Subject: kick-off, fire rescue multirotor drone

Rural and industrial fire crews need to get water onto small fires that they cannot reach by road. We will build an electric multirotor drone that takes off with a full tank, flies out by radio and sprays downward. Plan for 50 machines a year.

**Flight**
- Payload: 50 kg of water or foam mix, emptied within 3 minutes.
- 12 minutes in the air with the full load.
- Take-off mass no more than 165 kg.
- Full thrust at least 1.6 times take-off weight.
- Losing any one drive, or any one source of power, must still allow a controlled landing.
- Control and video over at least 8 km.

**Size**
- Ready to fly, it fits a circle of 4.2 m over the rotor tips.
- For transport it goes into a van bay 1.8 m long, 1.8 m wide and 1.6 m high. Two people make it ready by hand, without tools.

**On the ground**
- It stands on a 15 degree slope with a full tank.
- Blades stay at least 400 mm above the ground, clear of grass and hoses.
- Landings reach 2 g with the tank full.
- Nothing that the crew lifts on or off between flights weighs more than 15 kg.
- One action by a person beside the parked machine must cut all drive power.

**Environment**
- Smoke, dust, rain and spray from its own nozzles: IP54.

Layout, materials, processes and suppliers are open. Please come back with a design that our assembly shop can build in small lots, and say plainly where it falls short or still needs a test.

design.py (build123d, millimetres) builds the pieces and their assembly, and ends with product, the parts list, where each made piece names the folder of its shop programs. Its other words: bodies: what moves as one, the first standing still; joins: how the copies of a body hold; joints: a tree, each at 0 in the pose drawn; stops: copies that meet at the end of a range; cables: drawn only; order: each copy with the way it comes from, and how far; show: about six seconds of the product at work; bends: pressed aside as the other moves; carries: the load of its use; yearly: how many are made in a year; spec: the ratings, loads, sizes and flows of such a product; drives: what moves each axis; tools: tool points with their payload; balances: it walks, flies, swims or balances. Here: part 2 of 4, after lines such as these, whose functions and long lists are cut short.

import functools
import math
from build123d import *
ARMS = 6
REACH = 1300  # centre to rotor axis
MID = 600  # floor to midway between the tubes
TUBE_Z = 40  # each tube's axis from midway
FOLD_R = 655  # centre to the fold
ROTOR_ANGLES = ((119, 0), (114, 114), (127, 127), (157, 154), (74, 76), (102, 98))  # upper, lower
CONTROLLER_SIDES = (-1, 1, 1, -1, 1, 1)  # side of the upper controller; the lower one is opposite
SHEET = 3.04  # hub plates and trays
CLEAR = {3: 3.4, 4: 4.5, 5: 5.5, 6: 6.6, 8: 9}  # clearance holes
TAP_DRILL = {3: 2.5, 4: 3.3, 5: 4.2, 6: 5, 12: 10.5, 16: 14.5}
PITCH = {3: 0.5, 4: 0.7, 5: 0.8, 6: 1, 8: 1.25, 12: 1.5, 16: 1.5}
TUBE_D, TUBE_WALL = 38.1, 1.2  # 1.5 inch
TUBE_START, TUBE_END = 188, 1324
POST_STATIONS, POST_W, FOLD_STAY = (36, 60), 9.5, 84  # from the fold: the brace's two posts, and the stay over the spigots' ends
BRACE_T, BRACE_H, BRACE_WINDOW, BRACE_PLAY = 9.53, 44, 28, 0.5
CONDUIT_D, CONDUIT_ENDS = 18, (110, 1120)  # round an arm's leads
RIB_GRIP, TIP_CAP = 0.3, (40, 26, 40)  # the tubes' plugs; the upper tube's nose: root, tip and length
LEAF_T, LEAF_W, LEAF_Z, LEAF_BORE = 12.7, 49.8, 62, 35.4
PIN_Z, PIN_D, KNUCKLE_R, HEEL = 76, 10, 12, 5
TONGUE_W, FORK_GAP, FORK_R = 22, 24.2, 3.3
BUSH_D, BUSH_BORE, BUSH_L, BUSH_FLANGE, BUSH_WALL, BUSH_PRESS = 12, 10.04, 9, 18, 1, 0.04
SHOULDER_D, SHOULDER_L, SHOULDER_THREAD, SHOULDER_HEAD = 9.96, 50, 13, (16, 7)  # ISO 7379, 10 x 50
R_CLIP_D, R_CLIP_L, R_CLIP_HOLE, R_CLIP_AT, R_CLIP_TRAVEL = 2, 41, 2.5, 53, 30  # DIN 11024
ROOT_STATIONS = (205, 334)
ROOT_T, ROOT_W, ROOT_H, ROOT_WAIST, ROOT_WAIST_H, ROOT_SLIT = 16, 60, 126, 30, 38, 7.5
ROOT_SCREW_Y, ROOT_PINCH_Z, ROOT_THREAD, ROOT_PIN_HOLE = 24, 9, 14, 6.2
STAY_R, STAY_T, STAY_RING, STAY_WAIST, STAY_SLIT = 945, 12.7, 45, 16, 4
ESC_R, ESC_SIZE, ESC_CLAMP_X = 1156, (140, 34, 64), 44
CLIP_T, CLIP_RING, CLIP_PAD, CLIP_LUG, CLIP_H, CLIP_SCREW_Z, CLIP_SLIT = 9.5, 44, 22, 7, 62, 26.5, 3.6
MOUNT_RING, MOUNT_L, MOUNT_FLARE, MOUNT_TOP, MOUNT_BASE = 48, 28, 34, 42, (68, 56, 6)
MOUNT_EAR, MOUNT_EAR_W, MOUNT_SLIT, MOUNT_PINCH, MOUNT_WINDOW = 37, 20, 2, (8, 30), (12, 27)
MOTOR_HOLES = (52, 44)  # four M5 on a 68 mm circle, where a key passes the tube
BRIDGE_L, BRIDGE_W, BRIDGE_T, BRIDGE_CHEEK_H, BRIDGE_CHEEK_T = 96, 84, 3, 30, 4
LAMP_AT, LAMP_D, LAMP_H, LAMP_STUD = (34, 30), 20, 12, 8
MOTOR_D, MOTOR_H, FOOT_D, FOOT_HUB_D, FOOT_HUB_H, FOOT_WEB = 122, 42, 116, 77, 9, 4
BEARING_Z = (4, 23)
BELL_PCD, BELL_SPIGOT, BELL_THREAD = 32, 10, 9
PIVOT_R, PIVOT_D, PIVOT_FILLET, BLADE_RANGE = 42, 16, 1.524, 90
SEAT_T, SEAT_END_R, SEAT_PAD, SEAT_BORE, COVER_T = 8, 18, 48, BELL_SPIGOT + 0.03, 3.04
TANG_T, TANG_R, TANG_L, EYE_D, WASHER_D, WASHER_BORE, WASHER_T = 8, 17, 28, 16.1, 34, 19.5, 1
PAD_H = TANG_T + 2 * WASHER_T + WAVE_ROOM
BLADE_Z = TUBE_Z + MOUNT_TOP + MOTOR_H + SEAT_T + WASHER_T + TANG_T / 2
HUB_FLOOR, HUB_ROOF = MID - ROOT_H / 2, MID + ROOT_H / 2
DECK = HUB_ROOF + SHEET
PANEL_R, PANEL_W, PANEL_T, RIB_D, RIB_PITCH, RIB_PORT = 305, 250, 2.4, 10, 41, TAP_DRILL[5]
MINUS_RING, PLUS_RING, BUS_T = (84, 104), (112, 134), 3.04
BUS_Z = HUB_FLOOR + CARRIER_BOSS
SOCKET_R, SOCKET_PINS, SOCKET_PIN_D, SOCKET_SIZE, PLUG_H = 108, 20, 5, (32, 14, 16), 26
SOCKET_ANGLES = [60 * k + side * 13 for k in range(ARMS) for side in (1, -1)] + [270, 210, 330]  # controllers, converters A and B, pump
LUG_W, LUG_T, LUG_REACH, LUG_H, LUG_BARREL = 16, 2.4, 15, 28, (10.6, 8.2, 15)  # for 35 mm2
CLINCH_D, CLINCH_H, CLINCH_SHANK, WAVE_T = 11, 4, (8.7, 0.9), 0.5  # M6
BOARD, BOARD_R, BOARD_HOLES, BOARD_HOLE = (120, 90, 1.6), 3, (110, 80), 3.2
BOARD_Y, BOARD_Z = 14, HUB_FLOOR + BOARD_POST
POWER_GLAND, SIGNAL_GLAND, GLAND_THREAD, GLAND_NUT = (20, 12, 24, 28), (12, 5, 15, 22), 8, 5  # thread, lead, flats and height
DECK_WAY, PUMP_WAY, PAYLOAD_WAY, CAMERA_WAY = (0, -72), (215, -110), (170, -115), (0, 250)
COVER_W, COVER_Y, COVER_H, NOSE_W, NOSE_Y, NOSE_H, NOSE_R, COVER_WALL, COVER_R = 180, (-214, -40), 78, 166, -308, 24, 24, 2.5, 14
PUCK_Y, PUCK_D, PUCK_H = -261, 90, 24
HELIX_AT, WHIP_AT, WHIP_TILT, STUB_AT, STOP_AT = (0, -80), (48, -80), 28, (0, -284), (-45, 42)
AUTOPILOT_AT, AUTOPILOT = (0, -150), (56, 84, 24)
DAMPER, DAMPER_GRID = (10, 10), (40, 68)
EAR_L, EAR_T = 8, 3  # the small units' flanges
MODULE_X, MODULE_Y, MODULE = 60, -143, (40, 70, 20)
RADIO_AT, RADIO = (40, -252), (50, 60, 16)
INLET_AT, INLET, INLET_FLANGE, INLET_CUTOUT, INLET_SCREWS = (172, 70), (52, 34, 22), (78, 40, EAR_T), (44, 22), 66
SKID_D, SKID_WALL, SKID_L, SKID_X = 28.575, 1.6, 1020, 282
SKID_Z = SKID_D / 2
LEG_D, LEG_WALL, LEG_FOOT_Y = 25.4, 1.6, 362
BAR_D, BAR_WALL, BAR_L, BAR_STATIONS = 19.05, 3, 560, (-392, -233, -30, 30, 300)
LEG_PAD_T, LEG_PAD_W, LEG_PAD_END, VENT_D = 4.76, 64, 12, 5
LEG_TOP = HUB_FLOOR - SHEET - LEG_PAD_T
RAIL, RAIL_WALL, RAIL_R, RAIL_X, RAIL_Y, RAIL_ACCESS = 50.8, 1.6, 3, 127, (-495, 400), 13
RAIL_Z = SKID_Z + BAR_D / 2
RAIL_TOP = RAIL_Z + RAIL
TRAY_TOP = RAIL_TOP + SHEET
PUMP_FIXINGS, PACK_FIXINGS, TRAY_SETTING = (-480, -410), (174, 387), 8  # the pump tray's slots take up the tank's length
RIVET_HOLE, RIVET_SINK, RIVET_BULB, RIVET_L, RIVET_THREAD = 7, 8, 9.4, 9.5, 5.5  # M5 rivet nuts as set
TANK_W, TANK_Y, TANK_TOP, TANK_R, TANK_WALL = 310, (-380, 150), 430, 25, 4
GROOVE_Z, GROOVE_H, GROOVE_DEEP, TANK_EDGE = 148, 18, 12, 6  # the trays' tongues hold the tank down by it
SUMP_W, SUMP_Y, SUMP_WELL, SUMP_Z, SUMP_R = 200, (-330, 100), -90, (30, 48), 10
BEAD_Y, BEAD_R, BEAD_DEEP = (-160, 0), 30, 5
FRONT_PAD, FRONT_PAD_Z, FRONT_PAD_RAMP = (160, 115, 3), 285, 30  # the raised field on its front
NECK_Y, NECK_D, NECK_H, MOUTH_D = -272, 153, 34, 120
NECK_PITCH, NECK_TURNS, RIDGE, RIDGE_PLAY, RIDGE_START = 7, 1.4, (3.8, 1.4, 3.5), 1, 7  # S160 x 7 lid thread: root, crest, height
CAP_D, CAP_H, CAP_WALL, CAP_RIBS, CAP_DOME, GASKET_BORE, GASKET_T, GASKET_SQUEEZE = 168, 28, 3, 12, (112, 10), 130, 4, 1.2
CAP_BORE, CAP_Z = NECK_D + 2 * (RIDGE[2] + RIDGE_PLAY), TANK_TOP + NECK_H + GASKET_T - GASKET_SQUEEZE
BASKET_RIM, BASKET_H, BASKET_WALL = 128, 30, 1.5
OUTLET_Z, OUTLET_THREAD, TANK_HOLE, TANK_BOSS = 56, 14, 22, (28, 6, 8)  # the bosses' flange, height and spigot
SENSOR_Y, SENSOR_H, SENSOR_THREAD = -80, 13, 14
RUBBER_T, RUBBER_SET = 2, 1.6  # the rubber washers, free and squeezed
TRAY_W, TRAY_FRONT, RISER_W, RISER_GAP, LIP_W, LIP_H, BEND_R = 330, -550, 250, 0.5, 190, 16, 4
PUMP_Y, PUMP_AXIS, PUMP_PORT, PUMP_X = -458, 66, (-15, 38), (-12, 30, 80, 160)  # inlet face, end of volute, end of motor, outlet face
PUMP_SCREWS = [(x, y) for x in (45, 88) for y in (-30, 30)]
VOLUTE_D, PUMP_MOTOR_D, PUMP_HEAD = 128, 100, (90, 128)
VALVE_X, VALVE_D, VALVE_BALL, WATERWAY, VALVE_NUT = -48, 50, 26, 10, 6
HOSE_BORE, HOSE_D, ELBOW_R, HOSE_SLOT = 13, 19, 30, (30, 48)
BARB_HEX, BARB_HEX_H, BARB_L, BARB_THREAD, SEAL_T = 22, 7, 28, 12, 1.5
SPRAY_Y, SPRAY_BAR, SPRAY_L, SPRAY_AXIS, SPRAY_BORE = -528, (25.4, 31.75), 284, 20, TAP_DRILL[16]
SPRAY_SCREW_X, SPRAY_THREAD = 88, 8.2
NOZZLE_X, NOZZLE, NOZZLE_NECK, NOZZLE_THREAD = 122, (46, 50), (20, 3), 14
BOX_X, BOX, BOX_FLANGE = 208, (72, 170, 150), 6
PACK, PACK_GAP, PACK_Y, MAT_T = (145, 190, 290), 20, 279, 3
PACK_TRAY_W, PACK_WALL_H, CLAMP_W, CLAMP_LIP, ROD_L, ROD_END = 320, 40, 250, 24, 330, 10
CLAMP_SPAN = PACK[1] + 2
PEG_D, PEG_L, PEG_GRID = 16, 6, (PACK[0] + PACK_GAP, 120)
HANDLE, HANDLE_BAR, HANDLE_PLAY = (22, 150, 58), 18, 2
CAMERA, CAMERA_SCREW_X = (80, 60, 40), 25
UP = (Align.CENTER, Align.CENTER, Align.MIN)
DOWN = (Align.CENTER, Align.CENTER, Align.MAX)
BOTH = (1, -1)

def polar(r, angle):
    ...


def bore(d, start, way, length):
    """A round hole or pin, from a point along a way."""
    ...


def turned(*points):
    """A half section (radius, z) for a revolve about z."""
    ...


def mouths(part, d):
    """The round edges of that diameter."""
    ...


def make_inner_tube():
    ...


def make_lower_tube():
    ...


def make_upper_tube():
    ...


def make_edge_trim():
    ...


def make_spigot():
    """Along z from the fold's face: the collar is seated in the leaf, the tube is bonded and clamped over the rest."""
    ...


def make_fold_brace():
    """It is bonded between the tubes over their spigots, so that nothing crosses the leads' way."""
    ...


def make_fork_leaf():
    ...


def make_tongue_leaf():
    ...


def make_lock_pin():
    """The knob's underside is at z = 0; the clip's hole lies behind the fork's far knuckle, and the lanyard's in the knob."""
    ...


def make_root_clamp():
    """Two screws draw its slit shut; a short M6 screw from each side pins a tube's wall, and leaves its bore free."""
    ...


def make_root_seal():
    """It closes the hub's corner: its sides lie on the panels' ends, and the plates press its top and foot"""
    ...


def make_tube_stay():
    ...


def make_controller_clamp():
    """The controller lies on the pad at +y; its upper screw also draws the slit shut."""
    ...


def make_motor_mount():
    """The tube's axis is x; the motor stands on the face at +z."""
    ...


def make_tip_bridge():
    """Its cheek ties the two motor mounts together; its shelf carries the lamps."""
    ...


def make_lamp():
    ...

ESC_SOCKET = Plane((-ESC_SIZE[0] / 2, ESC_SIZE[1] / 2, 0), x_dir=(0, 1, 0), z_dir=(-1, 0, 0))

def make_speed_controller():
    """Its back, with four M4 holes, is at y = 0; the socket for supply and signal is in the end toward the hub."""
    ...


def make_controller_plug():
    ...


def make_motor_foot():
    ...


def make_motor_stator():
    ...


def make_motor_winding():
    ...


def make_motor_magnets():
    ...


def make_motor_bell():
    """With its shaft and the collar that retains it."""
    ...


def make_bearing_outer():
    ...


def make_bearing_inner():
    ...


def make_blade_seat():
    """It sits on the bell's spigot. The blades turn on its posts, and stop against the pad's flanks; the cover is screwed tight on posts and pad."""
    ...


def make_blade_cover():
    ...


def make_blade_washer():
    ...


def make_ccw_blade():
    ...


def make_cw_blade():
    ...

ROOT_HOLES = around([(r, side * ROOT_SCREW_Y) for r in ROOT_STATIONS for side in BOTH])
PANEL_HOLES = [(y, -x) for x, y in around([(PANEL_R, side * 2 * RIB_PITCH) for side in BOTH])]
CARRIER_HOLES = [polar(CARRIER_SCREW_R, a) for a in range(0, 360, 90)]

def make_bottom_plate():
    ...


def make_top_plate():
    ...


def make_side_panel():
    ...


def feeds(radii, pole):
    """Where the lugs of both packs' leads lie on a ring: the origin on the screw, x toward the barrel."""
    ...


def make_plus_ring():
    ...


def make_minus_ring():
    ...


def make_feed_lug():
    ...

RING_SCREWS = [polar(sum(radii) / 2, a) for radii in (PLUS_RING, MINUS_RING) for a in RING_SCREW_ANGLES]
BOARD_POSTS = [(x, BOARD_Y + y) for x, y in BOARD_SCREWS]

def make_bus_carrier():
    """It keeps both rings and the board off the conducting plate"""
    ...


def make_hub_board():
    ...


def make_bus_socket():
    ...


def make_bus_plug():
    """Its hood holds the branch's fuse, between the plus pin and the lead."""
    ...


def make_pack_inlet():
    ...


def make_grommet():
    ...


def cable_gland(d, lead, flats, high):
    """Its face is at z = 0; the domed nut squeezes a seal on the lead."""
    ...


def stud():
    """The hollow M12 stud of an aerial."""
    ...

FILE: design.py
def make_whip_aerial():
    with BuildPart() as aerial:
        Cylinder(9, 14, align=UP)
        with Locations(Location((0, 0, 8), (0, -WHIP_TILT, 0))):
            Cylinder(5, 56, align=UP)
        add(stud())
    return aerial.part


def make_stub_aerial():
    with BuildPart() as aerial:
        Cylinder(5, 28, align=DOWN)
        fillet(aerial.edges().sort_by(Axis.Z)[0], 3)
        Cylinder(3, 7, align=UP)
    return aerial.part


def make_stop_button():
    with BuildPart() as button:
        revolve(turned((0, -32), (7, -32), (7, -12), (8, -12), (8, 0), (11, 0), (11, 5), (7, 5), (7, 11), (15, 11), (15, 17), (11, 20), (0, 20)), Axis.Z)
    return button.part


def unit_case(size, ears=True):
    """The case of a small bought unit; an ear at each end takes an M3 screw."""
    with BuildPart() as case:
        with BuildSketch():
            RectangleRounded(*size[:2], 4)
        extrude(amount=size[2])
        chamfer(case.edges().group_by(Axis.Z)[-1], 1.5)
        if ears:
            with BuildSketch():
                RectangleRounded(size[0], size[1] + 2 * EAR_L, 4)
                with GridLocations(0, size[1] + EAR_L, 1, 2):
                    Circle(CLEAR[3] / 2, mode=Mode.SUBTRACT)
            extrude(amount=EAR_T)
    return case.part


def make_autopilot():
    with BuildPart() as unit:
        with BuildSketch():
            RectangleRounded(*AUTOPILOT[:2], 4)
            with GridLocations(*DAMPER_GRID, 2, 2):
                Circle(CLEAR[3] / 2, mode=Mode.SUBTRACT)
        extrude(amount=EAR_T)
        Box(AUTOPILOT[0] - 4, DAMPER_GRID[1] - 12, AUTOPILOT[2], align=UP)
        chamfer(unit.edges().group_by(Axis.Z)[-1], 2)
    return unit.part


def make_damper():
    with BuildPart() as damper:
        Cylinder(DAMPER[0] / 2, DAMPER[1], align=UP)
        Cylinder(1.5, 4, align=DOWN)
        with Locations((0, 0, DAMPER[1])):
            Hole(1.5, 4)
    return damper.part


def make_power_module():
    with BuildPart() as module:
        add(unit_case(MODULE))
        with Locations((0, 0, MODULE[2])), GridLocations(6, 0, 5, 1):
            Box(3, MODULE[1], 10, mode=Mode.SUBTRACT)
    return module.part


def make_radio():
    return unit_case(RADIO)


def make_camera():
    """It hangs from its face at z = 0 once it is turned over; both lenses and the radar look down."""
    with BuildPart() as camera:
        add(unit_case(CAMERA, ears=False))
        with Locations(*[(side * CAMERA_SCREW_X, -CAMERA[1] / 4) for side in BOTH]):
            Hole(2, 8)
        with Locations((0, 0, CAMERA[2])), GridLocations(36, 0, 2, 1):
            Cylinder(12, 4, align=UP)
    return camera.part


# ---------------------------------------------------------------- landing frame

def make_skid():
    with BuildPart() as skid:
        with BuildSketch(Plane.YZ):
            Circle(SKID_D / 2)
            Circle(SKID_D / 2 - SKID_WALL, mode=Mode.SUBTRACT)
        extrude(amount=SKID_L / 2, both=True)
    return skid.part


def tube_plug(d, wall, hole=0):
    """Its flange lies on the tube's end; three thin ribs grip the bore."""
    inner, core = d / 2 - wall + RIB_GRIP, d / 2 - wall - 1
    ribs = [point for z in (-3, -7, -11) for point in ((core, z), (inner, z), (inner, z - 0.4), (core, z - 1.2))]
    mouth = [(hole / 2, 0), (hole / 2, 1), (hole / 2 + 1, 2)] if hole else [(core - 1.5, 0), (0, 0), (0, 2)]
    with BuildPart() as plug:
        revolve(turned((d / 2 - 1, 2), (d / 2, 1), (d / 2, 0), (core, 0), *ribs, (core - 1.5, -12.2), *mouth), Axis.Z)
    return plug.part


def make_skid_plug():
    return tube_plug(SKID_D, SKID_WALL)


def make_tip_plug():
    return tube_plug(TUBE_D, TUBE_WALL)


def make_tip_cap():
    root, tip, length = TIP_CAP
    with BuildPart() as cap:
        revolve(turned((0, 0), (root / 2, 0), (root / 2, length / 2), (tip / 2, length), (0, length)), Axis.Z)
        fillet(mouths(cap, tip), 8)
        add(tube_plug(TUBE_D, TUBE_WALL))
        Cylinder(tip / 2, length - 12, align=UP, mode=Mode.SUBTRACT)
    return cap.part


def make_cable_bush():
    """The conduit slides in its lip."""
    return tube_plug(TUBE_D, TUBE_WALL, CONDUIT_D)


def make_cross_bar():
    with BuildPart() as bar:
        with BuildSketch(Plane.YZ):
            Circle(BAR_D / 2)
            Circle(BAR_D / 2 - BAR_WALL, mode=Mode.SUBTRACT)
        extrude(amount=BAR_L / 2, both=True)
        with Locations(Plane.XZ), GridLocations(2 * SKID_X, 0, 2, 1):
            Hole(SKID_D / 2)  # coped to the skids
        with Locations((RAIL_X, 0), (-RAIL_X, 0), (BOX_X, 0)):
            Hole(3)  # M6
    return bar.part


def leg_lines(hand):
    """From the skid's axis to the pad, for a leg at +x; hand -1 is the front one, 1 the rear one, 0 the upright one."""
    return Vector(SKID_X, hand * LEG_FOOT_Y, SKID_Z), Vector(*polar(SKID_X, 60 * hand), LEG_TOP)


def leg_plane(hand):
    """The leg's own frame: x along it from the skid's axis, which lies in its xz plane."""
    foot, top = leg_lines(hand)
    along, skid = (top - foot).normalized(), Vector(0, 1, 0)
    return Plane(foot, along, (skid - along * skid.dot(along)).normalized())


def leg(hand):
    foot, top = leg_lines(hand)
    own = leg_plane(hand).location.inverse()
    with BuildPart() as part:
        with BuildSketch(Plane.YZ):
            Circle(LEG_D / 2)
            Circle(LEG_D / 2 - LEG_WALL, mode=Mode.SUBTRACT)
        extrude(amount=(top - foot).length + LEG_D)
        split(bisect_by=Plane(own * Pos(top)), keep=Keep.BOTTOM)
        with Locations(own * Pos(foot) * Rot(90, 0, 0)):
            Hole(SKID_D / 2)  # coped to the skid
    return part.part


def make_upright_leg():
    return leg(0)


def make_right_leg():
    """Front right and rear left."""
    return leg(-1)


def make_left_leg():
    """Front left and rear right."""
    return leg(1)


def make_leg_pad():
    with BuildPart() as pad:
        with BuildSketch():
            with Locations((sum(ROOT_STATIONS) / 2, 0)):
                RectangleRounded(ROOT_STATIONS[1] - ROOT_STATIONS[0] + 2 * LEG_PAD_END, LEG_PAD_W, 8)
            with Locations(*ROOT_HOLES[:4]):
                Circle(CLEAR[5] / 2, mode=Mode.SUBTRACT)
            with Locations((SKID_X, 0)):
                Circle(VENT_D / 2, mode=Mode.SUBTRACT)
        extrude(amount=LEG_PAD_T)
    return pad.part


def make_rail():
    with BuildPart() as rail:
        with BuildSketch(Plane.XZ.offset(-RAIL_Y[1])):
            RectangleRounded(RAIL, RAIL, RAIL_R)
            RectangleRounded(RAIL - 2 * RAIL_WALL, RAIL - 2 * RAIL_WALL, RAIL_R - RAIL_WALL, mode=Mode.SUBTRACT)
        extrude(amount=RAIL_Y[1] - RAIL_Y[0])
        for y in BAR_STATIONS:
            add(bore(CLEAR[6], (0, y, 0), (0, 0, -1), RAIL), mode=Mode.SUBTRACT)
            add(bore(RAIL_ACCESS, (0, y, 0), (0, 0, 1), RAIL), mode=Mode.SUBTRACT)
        with Locations(*[(0, y, RAIL / 2) for y in PUMP_FIXINGS + PACK_FIXINGS]):
            CounterSinkHole(RIVET_HOLE / 2, RIVET_SINK / 2, 2 * RAIL_WALL, 90)
    return rail.part


# ---------------------------------------------------------------- trays and batteries

def strip(points, width, plane=Plane.YZ):
    """Sheet bent along those points of its middle surface."""
    with BuildPart() as part:
        with BuildSketch(plane):
            with BuildLine():
                FilletPolyline(*points, radius=BEND_R + SHEET / 2)
            trace(line_width=SHEET)
        extrude(amount=width / 2, both=True)
    return part.part


TONGUE_Z = GROOVE_Z - RAIL_TOP + SHEET / 2
TAB = 3  # flat between a tray's edge and a bend
SPRAY_SCREWS = [(side * SPRAY_SCREW_X, SPRAY_Y) for side in BOTH]


def keeper(face, way):
    """The riser at the tank's face, and the tongue that holds it down by its groove. Returns it and where the tray's floor ends."""
    riser = face - way * (RISER_GAP + SHEET / 2)
    edge = riser - way * (BEND_R + SHEET / 2 + TAB)
    return strip([(edge, SHEET / 2), (riser, SHEET / 2), (riser, TONGUE_Z), (face + way * GROOVE_DEEP, TONGUE_Z)], RISER_W), edge


def make_pump_tray():
    riser, edge = keeper(TANK_Y[0], 1)
    lip = TRAY_FRONT - TAB - BEND_R - SHEET / 2
    with BuildPart() as tray:
        with BuildSketch():
            with Locations((0, (TRAY_FRONT + edge) / 2)):
                RectangleRounded(TRAY_W, edge - TRAY_FRONT, 8)
            with Locations(*[(side * RAIL_X, y) for side in BOTH for y in PUMP_FIXINGS]):
                SlotCenterToCenter(TRAY_SETTING, CLEAR[5], rotation=90, mode=Mode.SUBTRACT)
            with Locations(*[(x, PUMP_Y + y) for x, y in PUMP_SCREWS], *SPRAY_SCREWS):
                Circle(CLEAR[5] / 2, mode=Mode.SUBTRACT)
            with Locations((NOZZLE_X, SPRAY_Y), (-NOZZLE_X, SPRAY_Y)):
                Circle(NOZZLE_NECK[0] / 2 + 1, mode=Mode.SUBTRACT)
            with Locations((VALVE_X, PUMP_Y + (HOSE_SLOT[1] - HOSE_SLOT[0]) / 2)):
                SlotOverall(HOSE_SLOT[1], HOSE_SLOT[0], rotation=90, mode=Mode.SUBTRACT)
        extrude(amount=SHEET)
        add(riser)
        add(strip([(TRAY_FRONT, SHEET / 2), (lip, SHEET / 2), (lip, SHEET - LIP_H)], LIP_W))
    return tray.part


CAMERA_Y = PACK_FIXINGS[1] - CAMERA[1] / 4


def make_battery_tray():
    riser, edge = keeper(TANK_Y[1], -1)
    wall = (PACK_TRAY_W - SHEET) / 2
    half = wall - SHEET / 2 - BEND_R - TAB
    with BuildPart() as tray:
        with BuildSketch():
            with Locations((0, (edge + RAIL_Y[1]) / 2)):
                RectangleRounded(2 * half, RAIL_Y[1] - edge, 8)
        extrude(amount=SHEET)
        add(riser)
        add(strip([(-wall, PACK_WALL_H), (-wall, SHEET / 2), (wall, SHEET / 2), (wall, PACK_WALL_H)], PACK[1], Plane.XZ.offset(-PACK_Y)))
        with Locations(*[(side * RAIL_X, y) for side in BOTH for y in PACK_FIXINGS]):
            Hole(CLEAR[5] / 2)
        with Locations((CAMERA_SCREW_X, PACK_FIXINGS[1]), (-CAMERA_SCREW_X, PACK_FIXINGS[1])):
            Hole(CLEAR[4] / 2)
        with Locations((0, PACK_Y)):
            Hole(CLEAR[8] / 2)
            with GridLocations(*PEG_GRID, 2, 2):
                Hole(PEG_D / 2 + 0.25)
    return tray.part


def handle_windows():
    with BuildSketch() as windows, GridLocations(PEG_GRID[0], 0, 2, 1):
        RectangleRounded(HANDLE[0] + 2 * HANDLE_PLAY, HANDLE[1] + 2 * HANDLE_PLAY, 4)
    return windows.sketch


def make_battery_clamp():
    lip = (CLAMP_SPAN + SHEET) / 2
    with BuildPart() as clamp:
        add(strip([(-lip, SHEET - CLAMP_LIP), (-lip, SHEET / 2), (lip, SHEET / 2), (lip, SHEET - CLAMP_LIP)], CLAMP_W))
        Hole(CLEAR[8] / 2)
        extrude(handle_windows(), SHEET, mode=Mode.SUBTRACT)
    return clamp.part


def make_battery_mat():
    with BuildPart() as mat:
        with BuildSketch():
            RectangleRounded(CLAMP_W, PACK[1] - 10, 8)
            Circle(9, mode=Mode.SUBTRACT)
            add(handle_windows(), mode=Mode.SUBTRACT)  # for the pegs below, and the handles above
        extrude(amount=MAT_T)
    return mat.part


def make_battery():
    with BuildPart() as pack:
        with BuildSketch():
            RectangleRounded(*PACK[:2], 10)
        extrude(amount=PACK[2])
        chamfer(pack.edges().group_by(Axis.Z)[0] + pack.edges().group_by(Axis.Z)[-1], 3)
        with Locations(*[(0, side * PACK[1] / 2, z) for side in BOTH for z in range(40, 201, 32)]):
            Box(PACK[0] - 40, 6, 12, mode=Mode.SUBTRACT)  # cooling ribs
        with GridLocations(0, PEG_GRID[1], 1, 2):
            Cylinder(PEG_D / 2, PEG_L, align=DOWN)
        chamfer(pack.edges().group_by(Axis.Z)[0], 1)
        with BuildPart() as handle:
            with BuildSketch(Plane.YZ), Locations((0, PACK[2])):
                RectangleRounded(HANDLE[1], 2 * HANDLE[2], HANDLE_BAR + 6)
                RectangleRounded(HANDLE[1] - 2 * HANDLE_BAR, 2 * (HANDLE[2] - HANDLE_BAR), 6, mode=Mode.SUBTRACT)
            extrude(amount=HANDLE[0] / 2, both=True)
            fillet(handle.faces().filter_by(Plane.YZ).edges(), 5)
    return pack.part


# ---------------------------------------------------------------- tank and pump group

def tank_body(wall):
    """The tank's outside, or with a wall the room in it."""
    front, back = TANK_Y
    reach = BEAD_R - BEAD_DEEP
    with BuildPart() as body:
        with Locations((0, (front + back) / 2, (RAIL_TOP + TANK_TOP) / 2)):
            Box(TANK_W - 2 * wall, back - front - 2 * wall, TANK_TOP - RAIL_TOP - 2 * wall)
        fillet(body.edges(), TANK_R - wall)
        with BuildSketch(Plane.YZ), Locations((front, GROOVE_Z + GROOVE_H / 2), (back, GROOVE_Z + GROOVE_H / 2)):
            RectangleRounded(2 * (GROOVE_DEEP + 4 + wall), GROOVE_H + 2 * wall, 3 + wall)
        extrude(amount=TANK_W, both=True, mode=Mode.SUBTRACT)
        fillet(body.edges(Select.NEW), TANK_EDGE - wall)
        for y in BEAD_Y:
            with BuildLine() as path:
                FilletPolyline(*[(side * (TANK_W / 2 + reach), y, z) for side, z in ((1, 0), (1, TANK_TOP + reach), (-1, TANK_TOP + reach), (-1, 0))], radius=TANK_R + reach + BEAD_DEEP)
            with BuildSketch(Plane(path.line @ 0)):
                Circle(BEAD_R + wall)
            sweep(path=path.line, mode=Mode.SUBTRACT)
        inset = wall * math.tan(math.radians(FRONT_PAD_RAMP / 2))
        with BuildSketch(Plane.XZ.offset(-front - wall)), Locations((0, FRONT_PAD_Z)):
            RectangleRounded(FRONT_PAD[0] - 2 * inset, FRONT_PAD[1] - 2 * inset, 15 - inset)
        extrude(amount=FRONT_PAD[2], taper=90 - FRONT_PAD_RAMP)
        with BuildPart() as sump:  # it lies between the rails, and falls toward the outlet
            with BuildSketch(Plane.YZ):
                Polygon((SUMP_Y[0] + wall, SUMP_Z[0] + wall), (SUMP_WELL, SUMP_Z[0] + wall), (SUMP_Y[1] - wall, SUMP_Z[1] + wall), (SUMP_Y[1] - wall, GROOVE_Z), (SUMP_Y[0] + wall, GROOVE_Z), align=None)
            extrude(amount=SUMP_W / 2 - wall, both=True)
            fillet(sump.edges(), SUMP_R - wall)
        with BuildPart() as neck:
            with Locations((0, NECK_Y, TANK_TOP + NECK_H - wall)):
                Cylinder(NECK_D / 2 - wall, NECK_H + TANK_R, align=DOWN)
            fillet(neck.edges().sort_by(Axis.Z)[-1], TANK_EDGE - wall)
        sump_root = body.edges().filter_by(lambda e: abs((e @ 0.5).Z - RAIL_TOP - wall) < 1e-4 and sump.part.distance_to(e @ 0.5) < 1e-4)
        fillet(sump_root + mouths(body, NECK_D - 2 * wall).sort_by(Axis.Z)[:1], 4 + wall)
    return body.part


def ridge(d, way, top):
    """The moulded thread of neck (way 1) or cap (way -1), rising to that height."""
    root, crest, high = RIDGE
    low, r = top - NECK_TURNS * NECK_PITCH, d / 2
    with BuildPart() as part:
        with BuildSketch(Plane.XZ):
            Polygon(*[(r + way * out, low + side * width / 2) for side in BOTH for out, width in ((-1, root), (0, root), (high, crest))[::side]], align=None)
        sweep(path=Edge.make_helix(NECK_PITCH, top - low, r, (0, 0, low)), is_frenet=True)
    return part.part


def tank_outside():
    with BuildPart() as body:
        add(tank_body(0))
        with Locations((0, NECK_Y)):
            add(ridge(NECK_D, 1, TANK_TOP + NECK_H - RIDGE_START))
    return body.part


def make_tank():
    with BuildPart() as tank:
        add(tank_outside())
        add(tank_body(TANK_WALL), mode=Mode.SUBTRACT)
        add(bore(MOUTH_D, (0, NECK_Y, TANK_TOP + NECK_H), (0, 0, -1), 2 * TANK_WALL), mode=Mode.SUBTRACT)
        add(bore(TANK_HOLE, (VALVE_X, SUMP_Y[0], OUTLET_Z), (0, 1, 0), 2 * TANK_WALL), mode=Mode.SUBTRACT)
        add(bore(TANK_HOLE, (0, SENSOR_Y, TANK_TOP), (0, 0, -1), 2 * TANK_WALL), mode=Mode.SUBTRACT)
    return tank.part


def make_tank_cap():
    """Its gasket lies under z = 0."""
    neck, rim, dome = CAP_BORE / 2, CAP_D / 2, CAP_DOME[0] / 2
    flanks = RIDGE[0] - (RIDGE[0] - RIDGE[1]) / 2 * (RIDGE[2] + RIDGE_PLAY) / RIDGE[2] + 0.02
    with BuildPart() as cap:
        revolve(turned((1.5, CAP_DOME[1]), (dome - 8, CAP_DOME[1]), (dome - 4, 0), (neck, 0), (neck, CAP_WALL - CAP_H), (rim, CAP_WALL - CAP_H), (rim, CAP_WALL - 2), (rim - 2, CAP_WALL), (dome, CAP_WALL),
                       (dome - 4, CAP_DOME[1] + CAP_WALL), (1.5, CAP_DOME[1] + CAP_WALL)), Axis.Z)
        with Locations((0, 0, CAP_WALL - CAP_H)), PolarLocations(rim, CAP_RIBS):
            Cylinder(CAP_WALL - 0.5, CAP_H - 2, align=UP)
        add(ridge(CAP_BORE, -1, TANK_TOP + NECK_H - CAP_Z - RIDGE_START - flanks))
    return cap.part


def make_cap_gasket():
    with BuildPart() as gasket:
        Cylinder(CAP_BORE / 2 + 0.2, GASKET_T, align=DOWN)
        Hole(GASKET_BORE / 2)
    return gasket.part


def make_level_sensor():
    with BuildPart() as sensor:
        revolve(turned((0, -SENSOR_THREAD), (8, -SENSOR_THREAD), (8, 0), (16, 0), (16, SENSOR_H - 3), (13, SENSOR_H), (0, SENSOR_H)), Axis.Z)
    return sensor.part


def make_strainer():
    """A basket that hangs by its rim in the mouth; it lifts out under the hub. The mesh in its windows is left out"""
    r, wall = MOUTH_D / 2 - 1, BASKET_WALL
    with BuildPart() as strainer:
        revolve(turned((0, -BASKET_H), (r - 2, -BASKET_H), (r, 0), (BASKET_RIM / 2, 0), (BASKET_RIM / 2, wall), (r - wall, wall), (r - 2 - wall, wall - BASKET_H), (0, wall - BASKET_H)), Axis.Z)
        with Locations((0, 0, -BASKET_H / 2)), PolarLocations(r, 8):
            Box(16, 36, BASKET_H - 10, mode=Mode.SUBTRACT)
        with PolarLocations(r * 0.6, 6):
            Hole(r / 4)
    return strainer.part


def make_tank_boss():
    """Its flange is spun into the tank's wall from outside, so no nut is held inside."""
    flange, high, spigot = TANK_BOSS
    with BuildPart() as boss:
        Cylinder(flange / 2, high, align=UP)
        Cylinder(TANK_HOLE / 2, spigot, align=DOWN)
        chamfer(mouths(boss, TANK_HOLE).sort_by(Axis.Z)[0], 1)
        Hole(8)  # M16 x 1.5
    return boss.part


def barb_points(start, way=1):
    """The outside of a 13 mm hose tail."""
    step = (BARB_L - 8) / 4
    return [(HOSE_BORE / 2, start), *[(r, start + way * (8 + step * (k + t))) for k in range(4) for r, t in ((HOSE_BORE / 2, 0), (HOSE_BORE / 2 + 0.4, 0))], (HOSE_BORE / 2 - 0.5, start + way * BARB_L)]


def hose_barb(thread_l):
    with BuildPart() as barb:
        revolve(turned((0, -thread_l), (8, -thread_l), (8, 0), (HOSE_BORE / 2, 0), *barb_points(BARB_HEX_H), (0, BARB_HEX_H + BARB_L)), Axis.Z)
        with BuildSketch():
            RegularPolygon(BARB_HEX / 2, 6, major_radius=False)
        extrude(amount=BARB_HEX_H)
        Hole(WATERWAY / 2)
    return barb.part


def make_hose_barb():
    return hose_barb(BARB_THREAD)


def make_tank_outlet():
    return hose_barb(OUTLET_THREAD)


def make_screw_plug():
    with BuildPart() as plug:
        revolve(turned((0, -BARB_THREAD), (8, -BARB_THREAD), (8, 0), (10.5, 0), (10.5, 3), (0, 3)), Axis.Z)
        with BuildSketch(Plane.XY.offset(3)):
            RegularPolygon(4, 6, major_radius=False)
        extrude(amount=-7.5, mode=Mode.SUBTRACT)
    return plug.part


def hose(path):
    with BuildPart() as part:
        with BuildSketch(Plane(path @ 0, z_dir=path % 0)):
            Circle(HOSE_D / 2)
            Circle(HOSE_BORE / 2, mode=Mode.SUBTRACT)
        sweep(path=path)
    return part.part


PUMP_Z = TRAY_TOP + PUMP_AXIS
SPRAY_Z, NOZZLE_Z = TRAY_TOP + SPRAY_AXIS, TRAY_TOP - RUBBER_SET
HOSE_START = SEAL_T + BARB_HEX_H + 1  # from a port's face
SUCTION = ((VALVE_X, SUMP_Y[0] - TANK_BOSS[1] - HOSE_START, OUTLET_Z), (VALVE_X, PUMP_Y, OUTLET_Z), (VALVE_X, PUMP_Y, PUMP_Z - VALVE_D / 2 - 1))
OUTLET_AT, SPRAY_AT = Vector(PUMP_X[3], PUMP_Y + PUMP_PORT[0], PUMP_Z + PUMP_PORT[1]), Vector(SPRAY_L / 2, SPRAY_Y, SPRAY_Z)


def make_suction_hose():
    with BuildLine() as path:
        FilletPolyline(*SUCTION, radius=ELBOW_R)
    return hose(path.wire())


def make_delivery_hose():
    turn = PUMP_X[3] + HOSE_START + BARB_L
    a, b = Vector(turn, OUTLET_AT.Y, OUTLET_AT.Z), Vector(turn, SPRAY_AT.Y, SPRAY_AT.Z)
    with BuildLine() as path:
        Line(OUTLET_AT + (HOSE_START, 0, 0), a)
        TangentArc(a, b, tangent=(1, 0, 0))
        Line(b, SPRAY_AT + (HOSE_START, 0, 0))
    return hose(path.wire())


def make_hose_clip():
    with BuildPart() as clip:
        Cylinder(HOSE_D / 2 + 0.4, 7)
        with Locations((HOSE_D / 2 + 1.5, 0, 0)):
            Box(4, 6, 7)  # the ear
        Hole(HOSE_D / 2 - 0.4)  # as crimped
    return clip.part


def make_spray_bar():
    """Its underside is at z = 0; the bore lies high, so that the nozzles have a full thread under it."""
    with BuildPart() as bar:
        Box(SPRAY_L, *SPRAY_BAR, align=UP)
        with Locations(Plane.YZ), Locations((0, SPRAY_AXIS)):
            Hole(SPRAY_BORE / 2)
        for side in BOTH:
            add(bore(16, (side * SPRAY_L / 2, 0, SPRAY_AXIS), (-side, 0, 0), BARB_THREAD + 1), mode=Mode.SUBTRACT)  # M16 x 1.5
            add(bore(12, (side * NOZZLE_X, 0, 0), (0, 0, 1), SPRAY_AXIS), mode=Mode.SUBTRACT)  # M12 x 1.5
            add(bore(5, (side * SPRAY_SCREW_X, 0, 0), (0, 0, 1), SPRAY_THREAD), mode=Mode.SUBTRACT)  # M5
            add(bore(TAP_DRILL[5], (side * SPRAY_SCREW_X, 0, 0), (0, 0, 1), SPRAY_THREAD + 1.5), mode=Mode.SUBTRACT)
    return bar.part


def make_nozzle():
    """A full-cone nozzle in a filter bowl; its shoulder is at z = 0."""
    r, h, neck, top = NOZZLE[0] / 2, NOZZLE[1], NOZZLE_NECK[0] / 2, -NOZZLE_NECK[1]
    with BuildPart() as nozzle:
        revolve(turned((4, NOZZLE_THREAD), (6, NOZZLE_THREAD), (6, 0), (neck, 0), (neck, top), (r, top), (r, -h + 10), (r - 3, -h + 3), (r - 9, -h), (6, -h), (2, -h + 4), (2, -h + 7), (r - 4, -h + 14), (r - 4, top - 5), (4, top - 5)), Axis.Z)
    return nozzle.part


def make_pump_housing():
    """The origin is on its axis. Water enters at -x, and passes the motor's jacket to the regulator and the outlet at +x."""
    inlet, volute, motor, outlet = PUMP_X
    with BuildPart() as pump:
        with BuildSketch(Plane.YZ.offset(inlet)):
            Circle(VOLUTE_D / 2)
        extrude(amount=volute - inlet)
        fillet(pump.edges().filter_by(GeomType.CIRCLE), 9)
        add(bore(PUMP_MOTOR_D, (volute, 0, 0), (1, 0, 0), motor - volute))
        with BuildSketch(Plane.XY.offset(-PUMP_AXIS)), Locations(((motor + outlet) / 2, 0)):
            RectangleRounded(outlet - motor, PUMP_HEAD[0], 8)
        extrude(amount=PUMP_HEAD[1])
        with Locations(((volute + motor) / 2 + 5, 0, -PUMP_AXIS)):
            Box(motor - volute, PUMP_HEAD[0] - 10, 24, align=UP)  # foot
        with Locations(*[(x, 0, 0) for x in range(volute + 12, motor - 5, 12)]):
            Cylinder(PUMP_MOTOR_D / 2 + 4, 4, rotation=(0, 90, 0))  # fins
        with Locations(((motor + outlet) / 2, -PUMP_HEAD[0] / 2, -5)), Locations(*[(x, 0, z) for x in (-26, 0, 26) for z in (-24, 8, 40)]):
            Cylinder(4.5, 8, rotation=(90, 0, 0))  # the head's bolts
        with Locations((motor + 23, 0, PUMP_HEAD[1] - PUMP_AXIS)):
            Cylinder(7, 26, align=UP)
            with Locations((0, 0, 26)):
                Cylinder(17, 12, align=UP)  # the regulator's knob
        with Locations((outlet - 8, 22, PUMP_HEAD[1] - PUMP_AXIS)):
            Cylinder(8, 66, align=UP)  # pressure switch
        with Locations((RAIL_X, 0, -PUMP_AXIS)):
            Box(18, PUMP_HEAD[0], 5, align=UP, mode=Mode.SUBTRACT)  # between its feet
        add(bore(16, (inlet, 0, 0), (1, 0, 0), 14), mode=Mode.SUBTRACT)
        add(bore(PUMP_MOTOR_D, (inlet + 14, 0, 0), (1, 0, 0), 18), mode=Mode.SUBTRACT)
        add(bore(10.1, (inlet + 14, 0, 0), (1, 0, 0), motor + 10 - inlet - 14), mode=Mode.SUBTRACT)
        add(bore(51, (volute + 4, 0, 0), (1, 0, 0), motor - volute - 6), mode=Mode.SUBTRACT)
        add(bore(WATERWAY, (inlet + 20, *PUMP_PORT), (1, 0, 0), outlet), mode=Mode.SUBTRACT)
        add(bore(16, (outlet, *PUMP_PORT), (-1, 0, 0), BARB_THREAD + 1), mode=Mode.SUBTRACT)
        with Locations(*[(x, y, -PUMP_AXIS) for x, y in PUMP_SCREWS]):
            Hole(2.5, 12)
    return pump.part


def make_pump_rotor():
    inlet, volute, motor, _ = PUMP_X
    with BuildPart() as rotor:
        add(bore(10, (inlet + 24, 0, 0), (1, 0, 0), motor + 10 - inlet - 24.2))
        add(bore(50, (volute + 4.2, 0, 0), (1, 0, 0), motor - volute - 6.4))
        add(bore(66, (inlet + 25, 0, 0), (1, 0, 0), 3))
        with BuildSketch(Plane.YZ.offset(inlet + 25)), PolarLocations(20, 6):
            Rectangle(24, 3, rotation=25)
        extrude(amount=-10)
    return rotor.part


VALVE_SPIGOT = (PUMP_X[0] - VALVE_X - SEAL_T - VALVE_NUT - PITCH[16], PUMP_X[0] - VALVE_X + BARB_THREAD)  # from the ball


def make_valve_body():
    """An angle valve: the hose comes from below. The M16 x 1.5 spigot is screwed into the pump until the valve stands upright, and a nut locks it there."""
    reach, tip = VALVE_SPIGOT
    with BuildPart() as valve:
        revolve(turned((0, -VALVE_D / 2 - BARB_L), *barb_points(-VALVE_D / 2, -1)[::-1], (16, -VALVE_D / 2), (VALVE_D / 2, -14), (VALVE_D / 2, 14), (18, VALVE_D / 2), (0, VALVE_D / 2)), Axis.Z)
        with BuildSketch(Plane.YZ):
            RegularPolygon(15, 6, major_radius=False)
        extrude(amount=reach)
        add(bore(16, (reach, 0, 0), (1, 0, 0), tip - reach))
        add(bore(30, (0, 0, 0), (0, -1, 0), VALVE_D / 2 + 4))
        add(bore(14, (0, -VALVE_D / 2 - 4, 0), (0, 1, 0), 6), mode=Mode.SUBTRACT)  # the blank port's plug
        Sphere(VALVE_BALL / 2 + 0.05, mode=Mode.SUBTRACT)
        for way, d in (((1, 0, 0), WATERWAY), ((0, 0, -1), WATERWAY), ((0, 0, 1), 8.1)):
            add(bore(d, (0, 0, 0), way, 2 * VALVE_D), mode=Mode.SUBTRACT)
    return valve.part


def make_valve_ball():
    """It stands shut; a quarter turn brings its side port to the pump."""
    with BuildPart() as ball:
        Sphere(VALVE_BALL / 2)
        Cylinder(4, VALVE_D, align=UP)
        for way in ((0, -1, 0), (0, 0, -1)):
            add(bore(WATERWAY, Vector(way) * -2, way, VALVE_BALL), mode=Mode.SUBTRACT)
    return ball.part


def make_valve_actuator():
    with BuildPart() as actuator:
        revolve(turned((0, 0), (18, 0), (34, 6), (34, 14), (21, 18), (21, 80), (0, 80)), Axis.Z)
        with BuildPart() as head:
            with Locations((-17, 0, 74)):
                Box(76, 60, 120, align=UP)
            fillet(head.edges(), 14)
        with Locations((-17, 0, 150)):
            Box(80, 36, 24)  # the lid's lugs
        Cylinder(4.05, VALVE_D / 2 + 0.2, align=UP, mode=Mode.SUBTRACT)
    return actuator.part


def make_pump_controller():
    span = BAR_STATIONS[2] - BAR_STATIONS[1]
    with BuildPart() as box:
        with BuildSketch():
            RectangleRounded(BOX[0], span + 20, 6)
            with GridLocations(0, span, 1, 2):
                Circle(CLEAR[6] / 2, mode=Mode.SUBTRACT)
        extrude(amount=BOX_FLANGE)
        with BuildSketch():
            RectangleRounded(*BOX[:2], 8)
        extrude(amount=BOX[2])
        chamfer(box.edges().group_by(Axis.Z)[-1], 4)
        with Locations(*[(BOX[0] / 2, 0, z) for z in range(30, 131, 14)]):
            Box(12, BOX[1] - 30, 7, mode=Mode.SUBTRACT)
    return box.part


# ---------------------------------------------------------------- standard parts

@functools.cache
def screw(kind, d, length):
    """ISO 4762 cap screws, ISO 7380 button heads, plain or flanged, and pan-head tapping screws."""
    head, high, key = {"cap": {4: (7, 4, 3), 5: (8.5, 5, 4), 6: (10, 6, 5)}, "button": {3: (5.7, 1.65, 2), 4: (7.6, 2.2, 2.5), 5: (9.5, 2.75, 3), 6: (10.5, 3.3, 4)}, "flanged": {5: (11.8, 2.75, 3)},
                       "pan": {2.9: (5.6, 2.4, 2), 3.5: (7, 2.6, 2.5)}}[kind][d]
    dome = [(head / 2, high * 0.2), (head * 0.4, high * 0.7), (key * 0.65, high)]
    crown = {"cap": [(head / 2, high * 0.9), (head * 0.45, high)], "flanged": [(head / 2, high * 0.35), (head * 0.36, high * 0.35), (head * 0.3, high * 0.75), dome[-1]]}.get(kind, dome)
    with BuildPart() as part:
        revolve(turned((0, -length), (d * 0.38, -length), (d / 2, -length + d * 0.12), (d / 2, 0), (head / 2, 0), *crown, (0, high)), Axis.Z)
        with BuildSketch(Plane.XY.offset(high)):
            RegularPolygon(key / 2, 6, major_radius=False)
        extrude(amount=-high * 0.55, mode=Mode.SUBTRACT)
    return part.part


@functools.cache
def nut(d, flats, high, collar=0):
    with BuildPart() as part:
        with BuildSketch():
            RegularPolygon(flats / 2, 6, major_radius=False)
        extrude(amount=high)
        if collar:
            Cylinder(flats * 0.45, collar, align=UP)
        Hole(d / 2)
    return part.part


@functools.cache
def flat_ring(inside, outside, thick):
    with BuildPart() as part:
        Cylinder(outside / 2, thick, align=UP)
        Hole(inside / 2)
    return part.part


def make_clinch_nut():
    with BuildPart() as part:
        Cylinder(CLINCH_D / 2, CLINCH_H, align=UP)
        Cylinder(CLINCH_SHANK[0] / 2, CLINCH_SHANK[1], align=DOWN)
        Hole(3)
    return part.part


def make_wing_nut():
    with BuildPart() as part:
        Cone(8, 6.4, 10.4, align=UP)
        with BuildSketch(Plane.XZ):
            Polygon((5, 3.6), (8, 3.6), (20, 14), (20, 18.4), (14, 20.8), (5, 10), align=None)
            mirror(about=Plane.YZ)
        extrude(amount=1.6, both=True)
        Hole(4)
    return part.part


def make_rod():
    with BuildPart() as rod:
        Cylinder(4, ROD_L, align=DOWN)
    return rod.part


def make_hinge_pin():
    with BuildPart() as pin:
        revolve(turned((0, -SHOULDER_L - SHOULDER_THREAD), (4, -SHOULDER_L - SHOULDER_THREAD), (4, -SHOULDER_L), (SHOULDER_D / 2 - 0.2, -SHOULDER_L), (SHOULDER_D / 2, 0.2 - SHOULDER_L), (SHOULDER_D / 2, 0), (SHOULDER_HEAD[0] / 2, 0), (SHOULDER_HEAD[0] / 2, SHOULDER_HEAD[1]), (0, SHOULDER_HEAD[1])), Axis.Z)
        with BuildSketch(Plane.XY.offset(SHOULDER_HEAD[1])):
            RegularPolygon(2.5, 6, major_radius=False)
        extrude(amount=-4, mode=Mode.SUBTRACT)
    return pin.part


def make_lock_clip():
    """Its straight leg lies along x in the pin's cross hole; the other springs over the pin."""
    grip, loop, bend, y = (PIN_D + R_CLIP_D) / 2 + 0.05, 2.4 * R_CLIP_D, 2 * R_CLIP_D, 3.2 * R_CLIP_D
    x = math.sqrt((grip + bend) ** 2 - y ** 2)
    back = -x - math.sqrt((bend + loop) ** 2 - (y - loop) ** 2)
    f, g, tip = loop / (loop + bend), grip / (grip + bend), R_CLIP_L + back - loop - R_CLIP_D / 2
    with BuildPart() as clip:
        with BuildLine() as wire:
            leg = Line((tip, 0), (back, 0))
            for end in ((back + f * (-x - back), loop + f * (y - loop)), (-g * x, g * y), (g * x, g * y), (x + 0.77 * bend, y - 0.64 * bend)):
                leg = TangentArc(leg @ 1, end, tangent=leg % 1)
        with BuildSketch(Plane((tip, 0, 0), z_dir=(-1, 0, 0))):
            Circle(R_CLIP_D / 2)
        sweep(path=wire.line)
        chamfer(clip.faces().filter_by(Plane.YZ).sort_by(Axis.X)[-1].edges(), 0.2 * R_CLIP_D)
    return clip.part


def make_bush():
    seat = (BUSH_D + BUSH_PRESS) / 2
    with BuildPart() as bush:
        revolve(turned((BUSH_BORE / 2, BUSH_WALL - BUSH_L), (seat - 0.2, BUSH_WALL - BUSH_L), (seat, BUSH_WALL - BUSH_L + 0.6), (seat, 0), (BUSH_FLANGE / 2, 0), (BUSH_FLANGE / 2, BUSH_WALL), (BUSH_BORE / 2 + 0.6, BUSH_WALL), (BUSH_BORE / 2, BUSH_WALL - 0.6)), Axis.Z)
    return bush.part


def make_rivet_nut():
    """As set: its head lies flush, and its neck has folded to a collar behind the rail's wall."""
    body, bulb, start = RIVET_HOLE / 2, RIVET_BULB / 2, RIVET_THREAD - RIVET_L
    with BuildPart() as part:
        revolve(turned((2.5, -RIVET_L), (body, -RIVET_L), (body, -RAIL_WALL - 1.6), (bulb, -RAIL_WALL - 1), (bulb, -RAIL_WALL), (body, -RAIL_WALL), (body, (RIVET_HOLE - RIVET_SINK) / 2), (RIVET_SINK / 2, 0), (2.8, 0), (2.8, start), (2.5, start)), Axis.Z)
    return part.part


# ---------------------------------------------------------------- places

def arm(k):
    return Pos(0, 0, MID) * Rot(0, 0, 60 * k)


def on_arms(*places):
    return [arm(k) * place for k in range(ARMS) for place in places]


def facing(at, way):
    """A piece's z axis along that way."""
    return Plane(at, z_dir=way).location


def motor_side(level):
    """On the tube's axis under a motor, z toward the motor; level 1 is the upper one, -1 the lower."""
    return Pos(REACH, 0, level * TUBE_Z) * Rot(0, 0 if level > 0 else 180, 0)


def controller_side(k, level):
    """On the tube's axis beside a controller, y toward the controller."""
    return arm(k) * Pos(ESC_R, 0, level * TUBE_Z) * Rot(0 if level * CONTROLLER_SIDES[k] > 0 else 180, 0, 0)

def rotor_axis(k, level, z):
    """That far above or below midway, x along the blades."""
    return Pos(*polar(REACH, 60 * k), MID + level * z) * Rot(0, 0, ROTOR_ANGLES[k][level < 0])


def spin(k, level):
    """1 if it turns anticlockwise seen from above."""
    return level * (1 if k % 2 else -1)


def at_height(points, z, way=1):
    return [facing((x, y, z), (0, 0, way)) for x, y in points]


ROTORS = [(k, level) for k in range(ARMS) for level in BOTH]
MOTORS = on_arms(*[motor_side(level) * Pos(0, 0, MOUNT_TOP) for level in BOTH])
BELLS = [rotor_axis(k, level, TUBE_Z + MOUNT_TOP) * Rot(0 if level > 0 else 180, 0, 0) for k, level in ROTORS]
YOKES = [bell * Pos(0, 0, MOTOR_H) for bell in BELLS]
BLADES = {hand: [rotor_axis(k, level, BLADE_Z) * Rot(0, 0, turn) * Pos(PIVOT_R, 0, 0) for k, level in ROTORS if spin(k, level) == hand for turn in (0, 180)] for hand in BOTH}
STAYS = (FOLD_R - FOLD_STAY, FOLD_R + FOLD_STAY, STAY_R)
SOCKETS = [Rot(0, 0, a) * Pos(SOCKET_R, 0, BUS_Z + BUS_T) for a in SOCKET_ANGLES]
INLETS = [Pos(side * INLET_AT[0], INLET_AT[1], DECK) for side in BOTH]
LOCKS = on_arms(Pos(FOLD_R, LEAF_W / 2, -PIN_Z) * Rot(-90, 0, 0))
LUGS = [Pos(0, 0, BUS_Z + BUS_T) * place for place in feeds(PLUS_RING, 1) + feeds(MINUS_RING, -1)]
BOSSES = [facing((VALVE_X, SUMP_Y[0], OUTLET_Z), (0, -1, 0)), Pos(0, SENSOR_Y, TANK_TOP)]
OUTLET, SENSOR = (boss * Pos(0, 0, TANK_BOSS[1]) for boss in BOSSES)
PUMP_INLET = facing((PUMP_X[0], PUMP_Y, PUMP_Z), (-1, 0, 0))
ESC_PLUGS = [controller_side(k, level) * Pos(0, CLIP_PAD, 0) * ESC_SOCKET.location for k, level in ROTORS]
BUS_PLUGS = [socket * Pos(0, 0, SOCKET_SIZE[2]) for socket in SOCKETS]
PORTS = [facing(OUTLET_AT, (1, 0, 0)), facing(SPRAY_AT, (1, 0, 0)), facing(SPRAY_AT - (SPRAY_L, 0, 0), (-1, 0, 0))]
FIXINGS = [(side * RAIL_X, y) for y in PACK_FIXINGS + PUMP_FIXINGS for side in BOTH]
VALVE = Pos(VALVE_X, PUMP_Y, PUMP_Z)
YOKE_TOP = SEAT_T + PAD_H + COVER_T
PANEL_NUTS = [(0, PUCK_Y, DECK + NOSE_H - COVER_WALL), (*HELIX_AT, DECK + COVER_H - COVER_WALL), (*WHIP_AT, DECK + COVER_H - COVER_WALL)]


def copies(piece, places):
    return [place * piece for place in places]


if __name__ == "__main__":
    assembly = Compound(children=[
        *copies(make_skid(), [Pos(side * SKID_X, 0, SKID_Z) * Rot(0, 0, 90) for side in BOTH]),  # Skid
        *copies(make_skid_plug(), [facing((side * SKID_X, end * SKID_L / 2, SKID_Z), (0, end, 0)) for end in BOTH for side in BOTH]),  # Skid plug
        *copies(make_cross_bar(), [Pos(0, y, SKID_Z) for y in BAR_STATIONS]),  # Cross bar
        *copies(make_upright_leg(), [Rot(0, 0, a) * leg_plane(0).location for a in (0, 180)]),  # Upright leg
        *copies(make_right_leg(), [Rot(0, 0, a) * leg_plane(-1).location for a in (0, 180)]),  # Right leg
        *copies(make_left_leg(), [Rot(0, 0, a) * leg_plane(1).location for a in (0, 180)]),  # Left leg
        *copies(make_leg_pad(), on_arms(Pos(0, 0, LEG_TOP - MID))),  # Leg pad
        *copies(make_rail(), [Pos(side * RAIL_X, 0, RAIL_Z + RAIL / 2) for side in BOTH]),  # Rail
        *copies(screw("cap", 6, 20), at_height([(side * RAIL_X, y) for side in BOTH for y in BAR_STATIONS], RAIL_Z + RAIL_WALL)),  # Rail screw
        Pos(0, 0, HUB_FLOOR - SHEET) * make_bottom_plate(),  # Bottom plate-1
        Pos(0, 0, HUB_ROOF) * make_top_plate(),  # Top plate-1
        *copies(make_side_panel(), on_arms(Pos(0, -PANEL_R, 0))),  # Side panel
        *copies(screw("button", 5, 12), at_height(PANEL_HOLES, HUB_FLOOR - SHEET, -1) + at_height(PANEL_HOLES, DECK) + at_height(ROOT_HOLES, DECK)),  # Plate screw
        *copies(screw("cap", 5, 16), at_height(ROOT_HOLES, LEG_TOP, -1)),  # Pad screw
        *copies(make_root_clamp(), on_arms(*[Pos(r, 0, 0) for r in ROOT_STATIONS])),  # Root clamp
        *copies(screw("cap", 5, 30), on_arms(*[facing((r, ROOT_WAIST / 2, side * ROOT_PINCH_Z), (0, 1, 0)) for r in ROOT_STATIONS for side in BOTH])),  # Root clamp screw
        *copies(make_inner_tube(), on_arms(*[Pos(FOLD_R - LEAF_T, 0, level * TUBE_Z) * Rot(0, 0, 180) for level in BOTH])),  # Inner tube
        *copies(screw("cap", 6, 14), on_arms(*[facing((r, side * ROOT_W / 2, level * TUBE_Z), (0, side, 0)) for side in BOTH for r in ROOT_STATIONS for level in BOTH])),  # Root pin screw
        *copies(make_root_seal(), on_arms(Pos(ROOT_STATIONS[1] - ROOT_T / 2, 0, 0) * Rot(0, -90, 0))),  # Root seal
        *copies(make_fork_leaf(), on_arms(Pos(FOLD_R, 0, 0))),  # Fork leaf
        *copies(make_tongue_leaf(), on_arms(Pos(FOLD_R, 0, 0) * Rot(0, 0, 180))),  # Tongue leaf
        *copies(make_spigot(), on_arms(*[Pos(FOLD_R, 0, level * TUBE_Z) * Rot(0, way * 90, 0) for way in (-1, 1) for level in BOTH])),  # Spigot
        *copies(make_fold_brace(), on_arms(*[Pos(FOLD_R, 0, 0) * Rot(0, 0, turn) * Rot(90, 0, 0) * Pos(0, 0, -BRACE_T / 2) for turn in (180, 0)])),  # Fold brace
        *copies(make_bush(), on_arms(*[facing((FOLD_R, side * TONGUE_W / 2, level * PIN_Z), (0, side, 0)) for side in BOTH for level in BOTH])),  # Fold bush
        *copies(make_hinge_pin(), on_arms(facing((FOLD_R, LEAF_W / 2, PIN_Z), (0, 1, 0)))),  # Hinge pin
        *copies(nut(8, 13, 6.8, 9.2), on_arms(facing((FOLD_R, LEAF_W / 2 - SHOULDER_L, PIN_Z), (0, -1, 0)))),  # Hinge nut
        *copies(make_lock_pin(), LOCKS),  # Lock pin
        *copies(make_lock_clip(), [lock * Pos(0, 0, -R_CLIP_AT) for lock in LOCKS]),  # Lock clip
        *copies(make_upper_tube(), on_arms(Pos(FOLD_R + LEAF_T, 0, TUBE_Z))),  # Upper tube
        *copies(make_lower_tube(), on_arms(Pos(FOLD_R + LEAF_T, 0, -TUBE_Z))),  # Lower tube
        *copies(make_cable_bush(), on_arms(facing((TUBE_START, 0, TUBE_Z), (-1, 0, 0)))),  # Cable bush
        *copies(make_tip_plug(), on_arms(facing((TUBE_START, 0, -TUBE_Z), (-1, 0, 0)), facing((TUBE_END, 0, -TUBE_Z), (1, 0, 0)))),  # Tip plug
        *copies(make_tip_cap(), on_arms(facing((TUBE_END, 0, TUBE_Z), (1, 0, 0)))),  # Tip cap
        *copies(make_edge_trim(), on_arms(Pos(ESC_R, 0, TUBE_Z))),  # Edge trim
        *copies(make_tube_stay(), on_arms(*[Pos(r, 0, 0) for r in STAYS])),  # Tube stay
        *copies(screw("cap", 4, 16), on_arms(*[facing((r, STAY_WAIST / 2, 0), (0, 1, 0)) for r in STAYS])),  # Stay screw
        *copies(make_controller_clamp(), [controller_side(k, level) * Pos(end * ESC_CLAMP_X, 0, 0) for k, level in ROTORS for end in BOTH]),  # Controller clamp
        *copies(make_speed_controller(), [controller_side(k, level) * Pos(0, CLIP_PAD, 0) for k, level in ROTORS]),  # Speed controller
        *copies(make_controller_plug(), ESC_PLUGS),  # Controller plug
        *copies(screw("cap", 4, 35), [controller_side(k, level) * facing((a * ESC_CLAMP_X, -CLIP_LUG, b * CLIP_SCREW_Z), (0, -1, 0)) for k, level in ROTORS for a in BOTH for b in BOTH]),  # Controller screw
        *copies(make_motor_mount(), on_arms(*[motor_side(level) for level in BOTH])),  # Motor mount
        *copies(make_tip_bridge(), on_arms(Pos(REACH, 0, 0))),  # Tip bridge
        *copies(screw("cap", 5, 25), on_arms(*[motor_side(level) * facing((end * MOUNT_PINCH[0], MOUNT_EAR_W / 2 + BRIDGE_CHEEK_T, -MOUNT_PINCH[1]), (0, 1, 0)) for level in BOTH for end in BOTH])),  # Mount screw
        *copies(make_lamp(), on_arms(*[facing((REACH + LAMP_AT[0], side * LAMP_AT[1], -BRIDGE_T / 2), (0, 0, -1)) for side in BOTH])),  # Lamp
        *copies(nut(6, 10, 3), on_arms(*[Pos(REACH + LAMP_AT[0], side * LAMP_AT[1], BRIDGE_T / 2) for side in BOTH])),  # Lamp nut
        *copies(screw("cap", 5, 14), [m * facing((a * MOTOR_HOLES[0] / 2, b * MOTOR_HOLES[1] / 2, -MOUNT_BASE[2]), (0, 0, -1)) for m in MOTORS for a in BOTH for b in BOTH]),  # Motor screw
        *copies(make_motor_foot(), MOTORS),  # Motor foot
        *copies(make_motor_stator(), MOTORS),  # Motor stator
        *copies(make_motor_winding(), MOTORS),  # Motor winding
        *copies(make_bearing_outer(), [m * Pos(0, 0, z) for m in MOTORS for z in BEARING_Z]),  # Motor bearing outer ring
        *copies(make_bearing_inner(), [m * Pos(0, 0, z) for m in MOTORS for z in BEARING_Z]),  # Motor bearing inner ring
        *copies(make_motor_magnets(), BELLS),  # Motor magnets
        *copies(make_motor_bell(), BELLS),  # Motor bell
        *copies(make_blade_seat(), YOKES),  # Blade seat
        *copies(make_blade_washer(), [y * Pos(end * PIVOT_R, 0, z) for y in YOKES for z in (SEAT_T, SEAT_T + WASHER_T + TANG_T) for end in BOTH]),  # Blade washer
        *copies(flat_ring(17, 30, WAVE_T), [y * Pos(end * PIVOT_R, 0, SEAT_T + 2 * WASHER_T + TANG_T) for y in YOKES for end in BOTH]),  # Blade spring
        *copies(make_ccw_blade(), BLADES[1]),  # CCW blade
        *copies(make_cw_blade(), BLADES[-1]),  # CW blade
        *copies(make_blade_cover(), [y * Pos(0, 0, SEAT_T + PAD_H) for y in YOKES]),  # Blade cover
        *copies(screw("cap", 4, 30), [y * Pos(*polar(BELL_PCD / 2, a), YOKE_TOP) for y in YOKES for a in range(45, 360, 90)]),  # Rotor screw
        *copies(screw("button", 6, 16), [y * Pos(end * PIVOT_R, 0, YOKE_TOP) for y in YOKES for end in BOTH]),  # Pivot screw
        Pos(0, 0, HUB_FLOOR) * make_bus_carrier(),  # Bus carrier-1
        Pos(0, 0, BUS_Z) * make_plus_ring(),  # Plus ring-1
        Pos(0, 0, BUS_Z) * make_minus_ring(),  # Minus ring-1
        *copies(screw("pan", 3.5, 13), at_height(RING_SCREWS, BUS_Z + BUS_T) + at_height(CARRIER_HOLES, HUB_FLOOR - SHEET, -1)),  # Carrier screw
        *copies(make_bus_socket(), SOCKETS),  # Bus socket
        *copies(make_bus_plug(), BUS_PLUGS[:len(ROTORS)]),  # Bus plug
        *copies(make_bus_plug(), BUS_PLUGS[len(ROTORS):]),  # Auxiliary plug
        *copies(make_clinch_nut(), [lug * Pos(0, 0, -BUS_T) * Rot(180, 0, 0) for lug in LUGS]),  # Clinch nut
        *copies(make_feed_lug(), LUGS),  # Feed lug
        *copies(flat_ring(6.4, 12, WAVE_T), [lug * Pos(0, 0, LUG_T) for lug in LUGS]),  # Lug washer
        *copies(screw("cap", 6, 10), [lug * Pos(0, 0, LUG_T + WAVE_T) for lug in LUGS]),  # Lug screw
        Pos(0, BOARD_Y, BOARD_Z) * make_hub_board(),  # Hub board-1
        *copies(screw("pan", 2.9, 9.5), at_height(BOARD_POSTS, BOARD_Z + BOARD[2])),  # Board screw
        Pos(*DECK_WAY, HUB_ROOF) * make_grommet(),  # Grommet-1
        facing((*PUMP_WAY, HUB_FLOOR - SHEET), (0, 0, -1)) * cable_gland(*POWER_GLAND),  # Power gland-1
        Pos(*PUMP_WAY, HUB_FLOOR) * nut(POWER_GLAND[0], 26, GLAND_NUT),  # Power gland nut-1
        *copies(cable_gland(*SIGNAL_GLAND), at_height([PAYLOAD_WAY, CAMERA_WAY], HUB_FLOOR - SHEET, -1)),  # Signal gland
        *copies(nut(SIGNAL_GLAND[0], 17, GLAND_NUT), at_height([PAYLOAD_WAY, CAMERA_WAY], HUB_FLOOR)),  # Signal gland nut
        Pos(*STUB_AT, HUB_FLOOR - SHEET) * make_stub_aerial(),  # Stub aerial-1
        Pos(*STUB_AT, HUB_FLOOR) * nut(6, 10, 3),  # Stub nut-1
        *copies(make_pack_inlet(), INLETS),  # Pack inlet
